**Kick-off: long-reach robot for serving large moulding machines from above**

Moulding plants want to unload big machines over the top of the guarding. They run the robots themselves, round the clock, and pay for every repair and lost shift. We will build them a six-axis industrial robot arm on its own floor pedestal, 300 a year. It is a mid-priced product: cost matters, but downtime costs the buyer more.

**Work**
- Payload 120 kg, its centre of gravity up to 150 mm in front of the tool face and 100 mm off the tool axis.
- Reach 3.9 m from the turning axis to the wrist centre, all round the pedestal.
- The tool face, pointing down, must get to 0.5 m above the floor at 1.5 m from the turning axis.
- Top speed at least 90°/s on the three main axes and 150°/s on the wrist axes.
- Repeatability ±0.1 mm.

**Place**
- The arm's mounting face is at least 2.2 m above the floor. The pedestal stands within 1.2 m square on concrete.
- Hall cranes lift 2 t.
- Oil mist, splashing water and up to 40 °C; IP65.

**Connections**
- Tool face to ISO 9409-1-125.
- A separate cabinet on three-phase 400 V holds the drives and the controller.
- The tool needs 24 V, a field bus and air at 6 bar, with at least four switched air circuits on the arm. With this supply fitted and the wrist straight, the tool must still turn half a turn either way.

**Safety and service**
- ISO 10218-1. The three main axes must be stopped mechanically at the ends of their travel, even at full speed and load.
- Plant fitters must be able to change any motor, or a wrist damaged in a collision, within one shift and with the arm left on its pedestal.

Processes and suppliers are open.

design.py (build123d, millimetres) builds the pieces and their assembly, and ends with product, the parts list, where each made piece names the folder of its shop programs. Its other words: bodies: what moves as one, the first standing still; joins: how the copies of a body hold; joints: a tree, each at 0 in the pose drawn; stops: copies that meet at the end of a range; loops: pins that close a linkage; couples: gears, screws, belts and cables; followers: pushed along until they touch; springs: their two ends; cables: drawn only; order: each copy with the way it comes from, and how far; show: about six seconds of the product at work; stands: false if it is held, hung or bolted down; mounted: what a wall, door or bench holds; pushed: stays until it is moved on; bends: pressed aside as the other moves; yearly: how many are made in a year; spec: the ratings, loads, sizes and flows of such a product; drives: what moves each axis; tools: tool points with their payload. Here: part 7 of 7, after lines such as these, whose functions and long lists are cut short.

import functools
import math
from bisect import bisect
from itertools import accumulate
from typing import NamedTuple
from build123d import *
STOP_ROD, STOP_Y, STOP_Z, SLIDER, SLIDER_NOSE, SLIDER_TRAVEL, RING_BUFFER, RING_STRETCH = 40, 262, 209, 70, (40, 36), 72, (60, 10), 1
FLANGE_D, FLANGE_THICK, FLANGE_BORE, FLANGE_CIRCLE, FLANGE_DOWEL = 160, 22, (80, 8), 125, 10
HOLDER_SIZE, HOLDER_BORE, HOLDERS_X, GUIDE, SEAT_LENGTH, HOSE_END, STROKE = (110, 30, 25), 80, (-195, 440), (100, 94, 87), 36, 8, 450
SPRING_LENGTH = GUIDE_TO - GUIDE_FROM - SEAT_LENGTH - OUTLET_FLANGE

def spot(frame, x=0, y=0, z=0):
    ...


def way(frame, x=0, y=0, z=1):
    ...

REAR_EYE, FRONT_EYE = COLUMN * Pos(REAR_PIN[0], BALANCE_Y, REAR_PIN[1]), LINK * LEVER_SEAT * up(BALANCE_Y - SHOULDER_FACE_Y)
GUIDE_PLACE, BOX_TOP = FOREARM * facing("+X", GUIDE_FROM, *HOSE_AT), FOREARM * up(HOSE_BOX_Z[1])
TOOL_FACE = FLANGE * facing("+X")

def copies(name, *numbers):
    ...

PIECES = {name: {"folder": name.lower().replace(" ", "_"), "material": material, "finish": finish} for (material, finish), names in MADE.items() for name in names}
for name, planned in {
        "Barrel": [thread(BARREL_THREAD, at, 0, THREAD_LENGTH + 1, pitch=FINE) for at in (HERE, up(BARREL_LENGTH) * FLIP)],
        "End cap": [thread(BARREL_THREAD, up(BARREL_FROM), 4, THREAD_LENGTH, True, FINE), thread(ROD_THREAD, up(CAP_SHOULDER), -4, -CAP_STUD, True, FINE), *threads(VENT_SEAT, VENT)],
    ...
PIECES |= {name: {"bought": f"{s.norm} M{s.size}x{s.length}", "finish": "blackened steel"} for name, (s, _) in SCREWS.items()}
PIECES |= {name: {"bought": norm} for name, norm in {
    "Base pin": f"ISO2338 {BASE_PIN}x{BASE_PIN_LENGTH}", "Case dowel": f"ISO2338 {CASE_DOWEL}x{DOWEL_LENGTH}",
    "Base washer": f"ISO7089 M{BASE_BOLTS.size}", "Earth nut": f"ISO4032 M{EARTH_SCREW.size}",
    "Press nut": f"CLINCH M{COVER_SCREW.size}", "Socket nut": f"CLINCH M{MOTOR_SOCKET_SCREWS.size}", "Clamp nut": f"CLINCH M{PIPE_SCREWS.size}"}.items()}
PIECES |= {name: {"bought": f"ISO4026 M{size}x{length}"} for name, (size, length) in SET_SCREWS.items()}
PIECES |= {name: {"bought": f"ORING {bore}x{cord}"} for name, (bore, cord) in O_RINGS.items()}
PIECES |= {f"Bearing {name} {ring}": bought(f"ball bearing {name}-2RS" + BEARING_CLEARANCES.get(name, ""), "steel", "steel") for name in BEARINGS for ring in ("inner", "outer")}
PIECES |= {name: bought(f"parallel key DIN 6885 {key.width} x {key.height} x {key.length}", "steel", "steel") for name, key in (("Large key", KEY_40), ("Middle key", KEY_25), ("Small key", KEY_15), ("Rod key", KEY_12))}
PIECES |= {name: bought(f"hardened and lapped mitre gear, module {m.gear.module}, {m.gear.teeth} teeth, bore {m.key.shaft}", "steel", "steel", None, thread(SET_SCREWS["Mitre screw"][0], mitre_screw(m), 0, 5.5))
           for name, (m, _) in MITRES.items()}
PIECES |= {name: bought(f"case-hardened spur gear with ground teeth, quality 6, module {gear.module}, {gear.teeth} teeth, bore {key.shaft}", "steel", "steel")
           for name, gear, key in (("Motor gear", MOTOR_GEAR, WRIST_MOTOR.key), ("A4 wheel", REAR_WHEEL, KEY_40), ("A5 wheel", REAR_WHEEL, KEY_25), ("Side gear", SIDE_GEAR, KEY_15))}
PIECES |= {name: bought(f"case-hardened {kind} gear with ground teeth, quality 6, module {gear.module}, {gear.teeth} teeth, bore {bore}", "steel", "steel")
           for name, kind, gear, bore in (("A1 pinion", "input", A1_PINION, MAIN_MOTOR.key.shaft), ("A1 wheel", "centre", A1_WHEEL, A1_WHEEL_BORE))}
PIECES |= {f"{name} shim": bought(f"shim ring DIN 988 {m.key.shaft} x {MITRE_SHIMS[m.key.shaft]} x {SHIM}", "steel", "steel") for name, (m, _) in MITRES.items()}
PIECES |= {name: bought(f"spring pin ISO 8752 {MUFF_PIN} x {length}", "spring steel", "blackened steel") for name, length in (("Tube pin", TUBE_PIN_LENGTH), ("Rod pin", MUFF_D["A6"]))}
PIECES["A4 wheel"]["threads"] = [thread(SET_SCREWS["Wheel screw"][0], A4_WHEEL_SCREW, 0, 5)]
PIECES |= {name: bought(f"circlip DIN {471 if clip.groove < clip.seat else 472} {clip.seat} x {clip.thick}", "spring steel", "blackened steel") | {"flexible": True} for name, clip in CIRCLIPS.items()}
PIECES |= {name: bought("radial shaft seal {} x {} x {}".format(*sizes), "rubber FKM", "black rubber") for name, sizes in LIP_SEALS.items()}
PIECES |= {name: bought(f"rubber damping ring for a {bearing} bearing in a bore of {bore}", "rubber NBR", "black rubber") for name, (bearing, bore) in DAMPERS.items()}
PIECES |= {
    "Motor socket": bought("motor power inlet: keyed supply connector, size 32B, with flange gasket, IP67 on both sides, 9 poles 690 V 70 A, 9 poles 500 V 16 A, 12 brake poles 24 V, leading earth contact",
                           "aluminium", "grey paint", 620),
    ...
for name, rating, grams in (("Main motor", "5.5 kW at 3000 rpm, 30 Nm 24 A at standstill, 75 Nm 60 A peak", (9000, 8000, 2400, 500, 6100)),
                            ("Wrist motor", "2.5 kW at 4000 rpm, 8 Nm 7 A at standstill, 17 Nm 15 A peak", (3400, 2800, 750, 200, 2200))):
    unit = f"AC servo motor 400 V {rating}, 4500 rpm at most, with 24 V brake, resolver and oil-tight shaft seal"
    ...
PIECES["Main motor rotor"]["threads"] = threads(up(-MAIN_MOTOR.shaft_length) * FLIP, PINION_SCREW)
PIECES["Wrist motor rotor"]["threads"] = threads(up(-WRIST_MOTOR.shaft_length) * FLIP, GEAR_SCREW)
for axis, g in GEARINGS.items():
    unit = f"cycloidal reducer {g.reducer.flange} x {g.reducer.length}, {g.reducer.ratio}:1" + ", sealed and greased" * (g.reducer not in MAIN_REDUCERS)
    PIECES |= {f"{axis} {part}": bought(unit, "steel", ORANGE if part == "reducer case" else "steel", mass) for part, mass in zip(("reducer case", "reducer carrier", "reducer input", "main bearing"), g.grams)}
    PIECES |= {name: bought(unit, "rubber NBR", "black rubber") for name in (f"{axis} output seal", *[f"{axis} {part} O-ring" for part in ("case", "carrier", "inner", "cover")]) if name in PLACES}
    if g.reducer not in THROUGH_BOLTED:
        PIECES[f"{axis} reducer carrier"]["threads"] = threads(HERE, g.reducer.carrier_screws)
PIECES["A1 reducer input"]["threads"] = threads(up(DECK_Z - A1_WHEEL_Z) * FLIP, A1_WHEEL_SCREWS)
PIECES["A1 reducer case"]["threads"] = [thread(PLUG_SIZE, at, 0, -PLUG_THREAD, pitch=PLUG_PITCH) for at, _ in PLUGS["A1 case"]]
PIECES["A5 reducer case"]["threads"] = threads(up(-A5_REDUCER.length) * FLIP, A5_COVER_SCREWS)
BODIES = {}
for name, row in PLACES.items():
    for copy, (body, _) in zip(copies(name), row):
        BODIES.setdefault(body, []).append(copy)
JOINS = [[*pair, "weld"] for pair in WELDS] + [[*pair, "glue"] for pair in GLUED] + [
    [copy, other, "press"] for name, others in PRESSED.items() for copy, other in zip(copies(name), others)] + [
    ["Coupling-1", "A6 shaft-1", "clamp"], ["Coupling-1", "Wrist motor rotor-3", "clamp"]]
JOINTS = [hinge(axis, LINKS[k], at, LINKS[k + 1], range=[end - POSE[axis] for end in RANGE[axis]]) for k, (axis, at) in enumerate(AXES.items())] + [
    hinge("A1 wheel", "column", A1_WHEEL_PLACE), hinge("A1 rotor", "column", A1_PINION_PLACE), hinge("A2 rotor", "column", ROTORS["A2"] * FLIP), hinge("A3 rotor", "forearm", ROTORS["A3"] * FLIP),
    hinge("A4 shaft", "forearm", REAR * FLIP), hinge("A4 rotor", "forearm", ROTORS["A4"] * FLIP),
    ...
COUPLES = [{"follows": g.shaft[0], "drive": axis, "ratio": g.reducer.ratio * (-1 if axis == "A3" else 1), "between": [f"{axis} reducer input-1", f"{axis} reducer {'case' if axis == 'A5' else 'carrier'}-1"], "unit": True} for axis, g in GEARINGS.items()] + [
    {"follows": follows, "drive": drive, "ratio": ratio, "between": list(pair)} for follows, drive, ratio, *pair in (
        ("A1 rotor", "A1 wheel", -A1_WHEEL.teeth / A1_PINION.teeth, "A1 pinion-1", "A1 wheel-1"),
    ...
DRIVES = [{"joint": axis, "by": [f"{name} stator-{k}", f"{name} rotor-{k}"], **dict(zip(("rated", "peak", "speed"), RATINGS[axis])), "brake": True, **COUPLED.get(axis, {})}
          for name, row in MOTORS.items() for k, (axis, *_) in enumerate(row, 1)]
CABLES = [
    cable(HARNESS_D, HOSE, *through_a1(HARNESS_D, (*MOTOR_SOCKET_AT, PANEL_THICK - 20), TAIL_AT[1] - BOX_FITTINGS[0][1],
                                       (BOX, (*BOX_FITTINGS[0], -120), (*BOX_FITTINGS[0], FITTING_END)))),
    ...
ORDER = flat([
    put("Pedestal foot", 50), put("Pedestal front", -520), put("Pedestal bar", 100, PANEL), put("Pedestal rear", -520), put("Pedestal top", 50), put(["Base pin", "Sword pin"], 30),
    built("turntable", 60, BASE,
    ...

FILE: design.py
product = {
    "name": "Shelf-mounted six-axis robot, 120 kg, 3.9 m, on a pedestal",
    "yearly": 300,
    "pieces": PIECES,
    "bodies": BODIES,
    "joins": JOINS,
    "joints": JOINTS,
    "couples": COUPLES,
    "loops": [{"between": ["piston rod", "link arm"], "at": spot(FRONT_EYE), "axis": way(FRONT_EYE)}],
    "stops": [{"joint": "spring seat", "at": 0, "between": ["Spring seat-1", "Guide holder-1"]}, {"joint": "spring seat", "at": STROKE, "between": ["Spring seat-1", "Outlet ring-1"]},
              *[{"joint": "stop slider", "at": side * SLIDER_TRAVEL, "between": ["Stop slider-1", buffer]} for side, buffer in zip((-1, 1), copies("Ring buffer"))]],
    "followers": [{"joint": "stop slider", "between": ["Stop slider-1", "Column-1"], "pushed": True}],
    "springs": [{"copy": "Return spring-1", "from": ["spring seat", spot(GUIDE_PLACE, z=SEAT_LENGTH)], "to": ["forearm", spot(GUIDE_PLACE, z=SEAT_LENGTH + SPRING_LENGTH)]}],
    "bends": [["Bellows-1", "Gland-1"]],
    "drives": DRIVES,
    "tools": [{"on": "Tool flange-1", "at": spot(TOOL_FACE), "payload_kg": 120}],
    "cables": CABLES,
    "order": ORDER,
    "show": [{"move": {"A1": -95, "A2": -25, "A3": -20, "A4": -40, "A5": 45, "A6": 60}, "seconds": 1.3},
             {"move": {"A2": 20, "A3": -45, "A4": 0, "A5": 20, "A6": 0}, "seconds": 0.9},
             {"move": {"A2": -45, "A3": -15, "A5": 55}, "seconds": 0.9},
             {"move": {"A1": 95, "A2": -15, "A3": -55, "A4": 60, "A5": -30, "A6": -90}, "seconds": 2.2},
             {"move": {"A1": 0, "A2": 0, "A3": 0, "A4": 0, "A5": 0, "A6": 0}, "seconds": 1.3}],
    "stands": False,
    "mounted": ["Pedestal foot-1"],  # on eight M20 anchors, which belong to the floor
    "spec": {"grams": 2895000, "volts": 400, "ip": 65, "mates": [["Tool flange-1", f"PCD {FLANGE_CIRCLE}"]], "loads": [{"in": "Barrel-1", "bar": 180}]}}
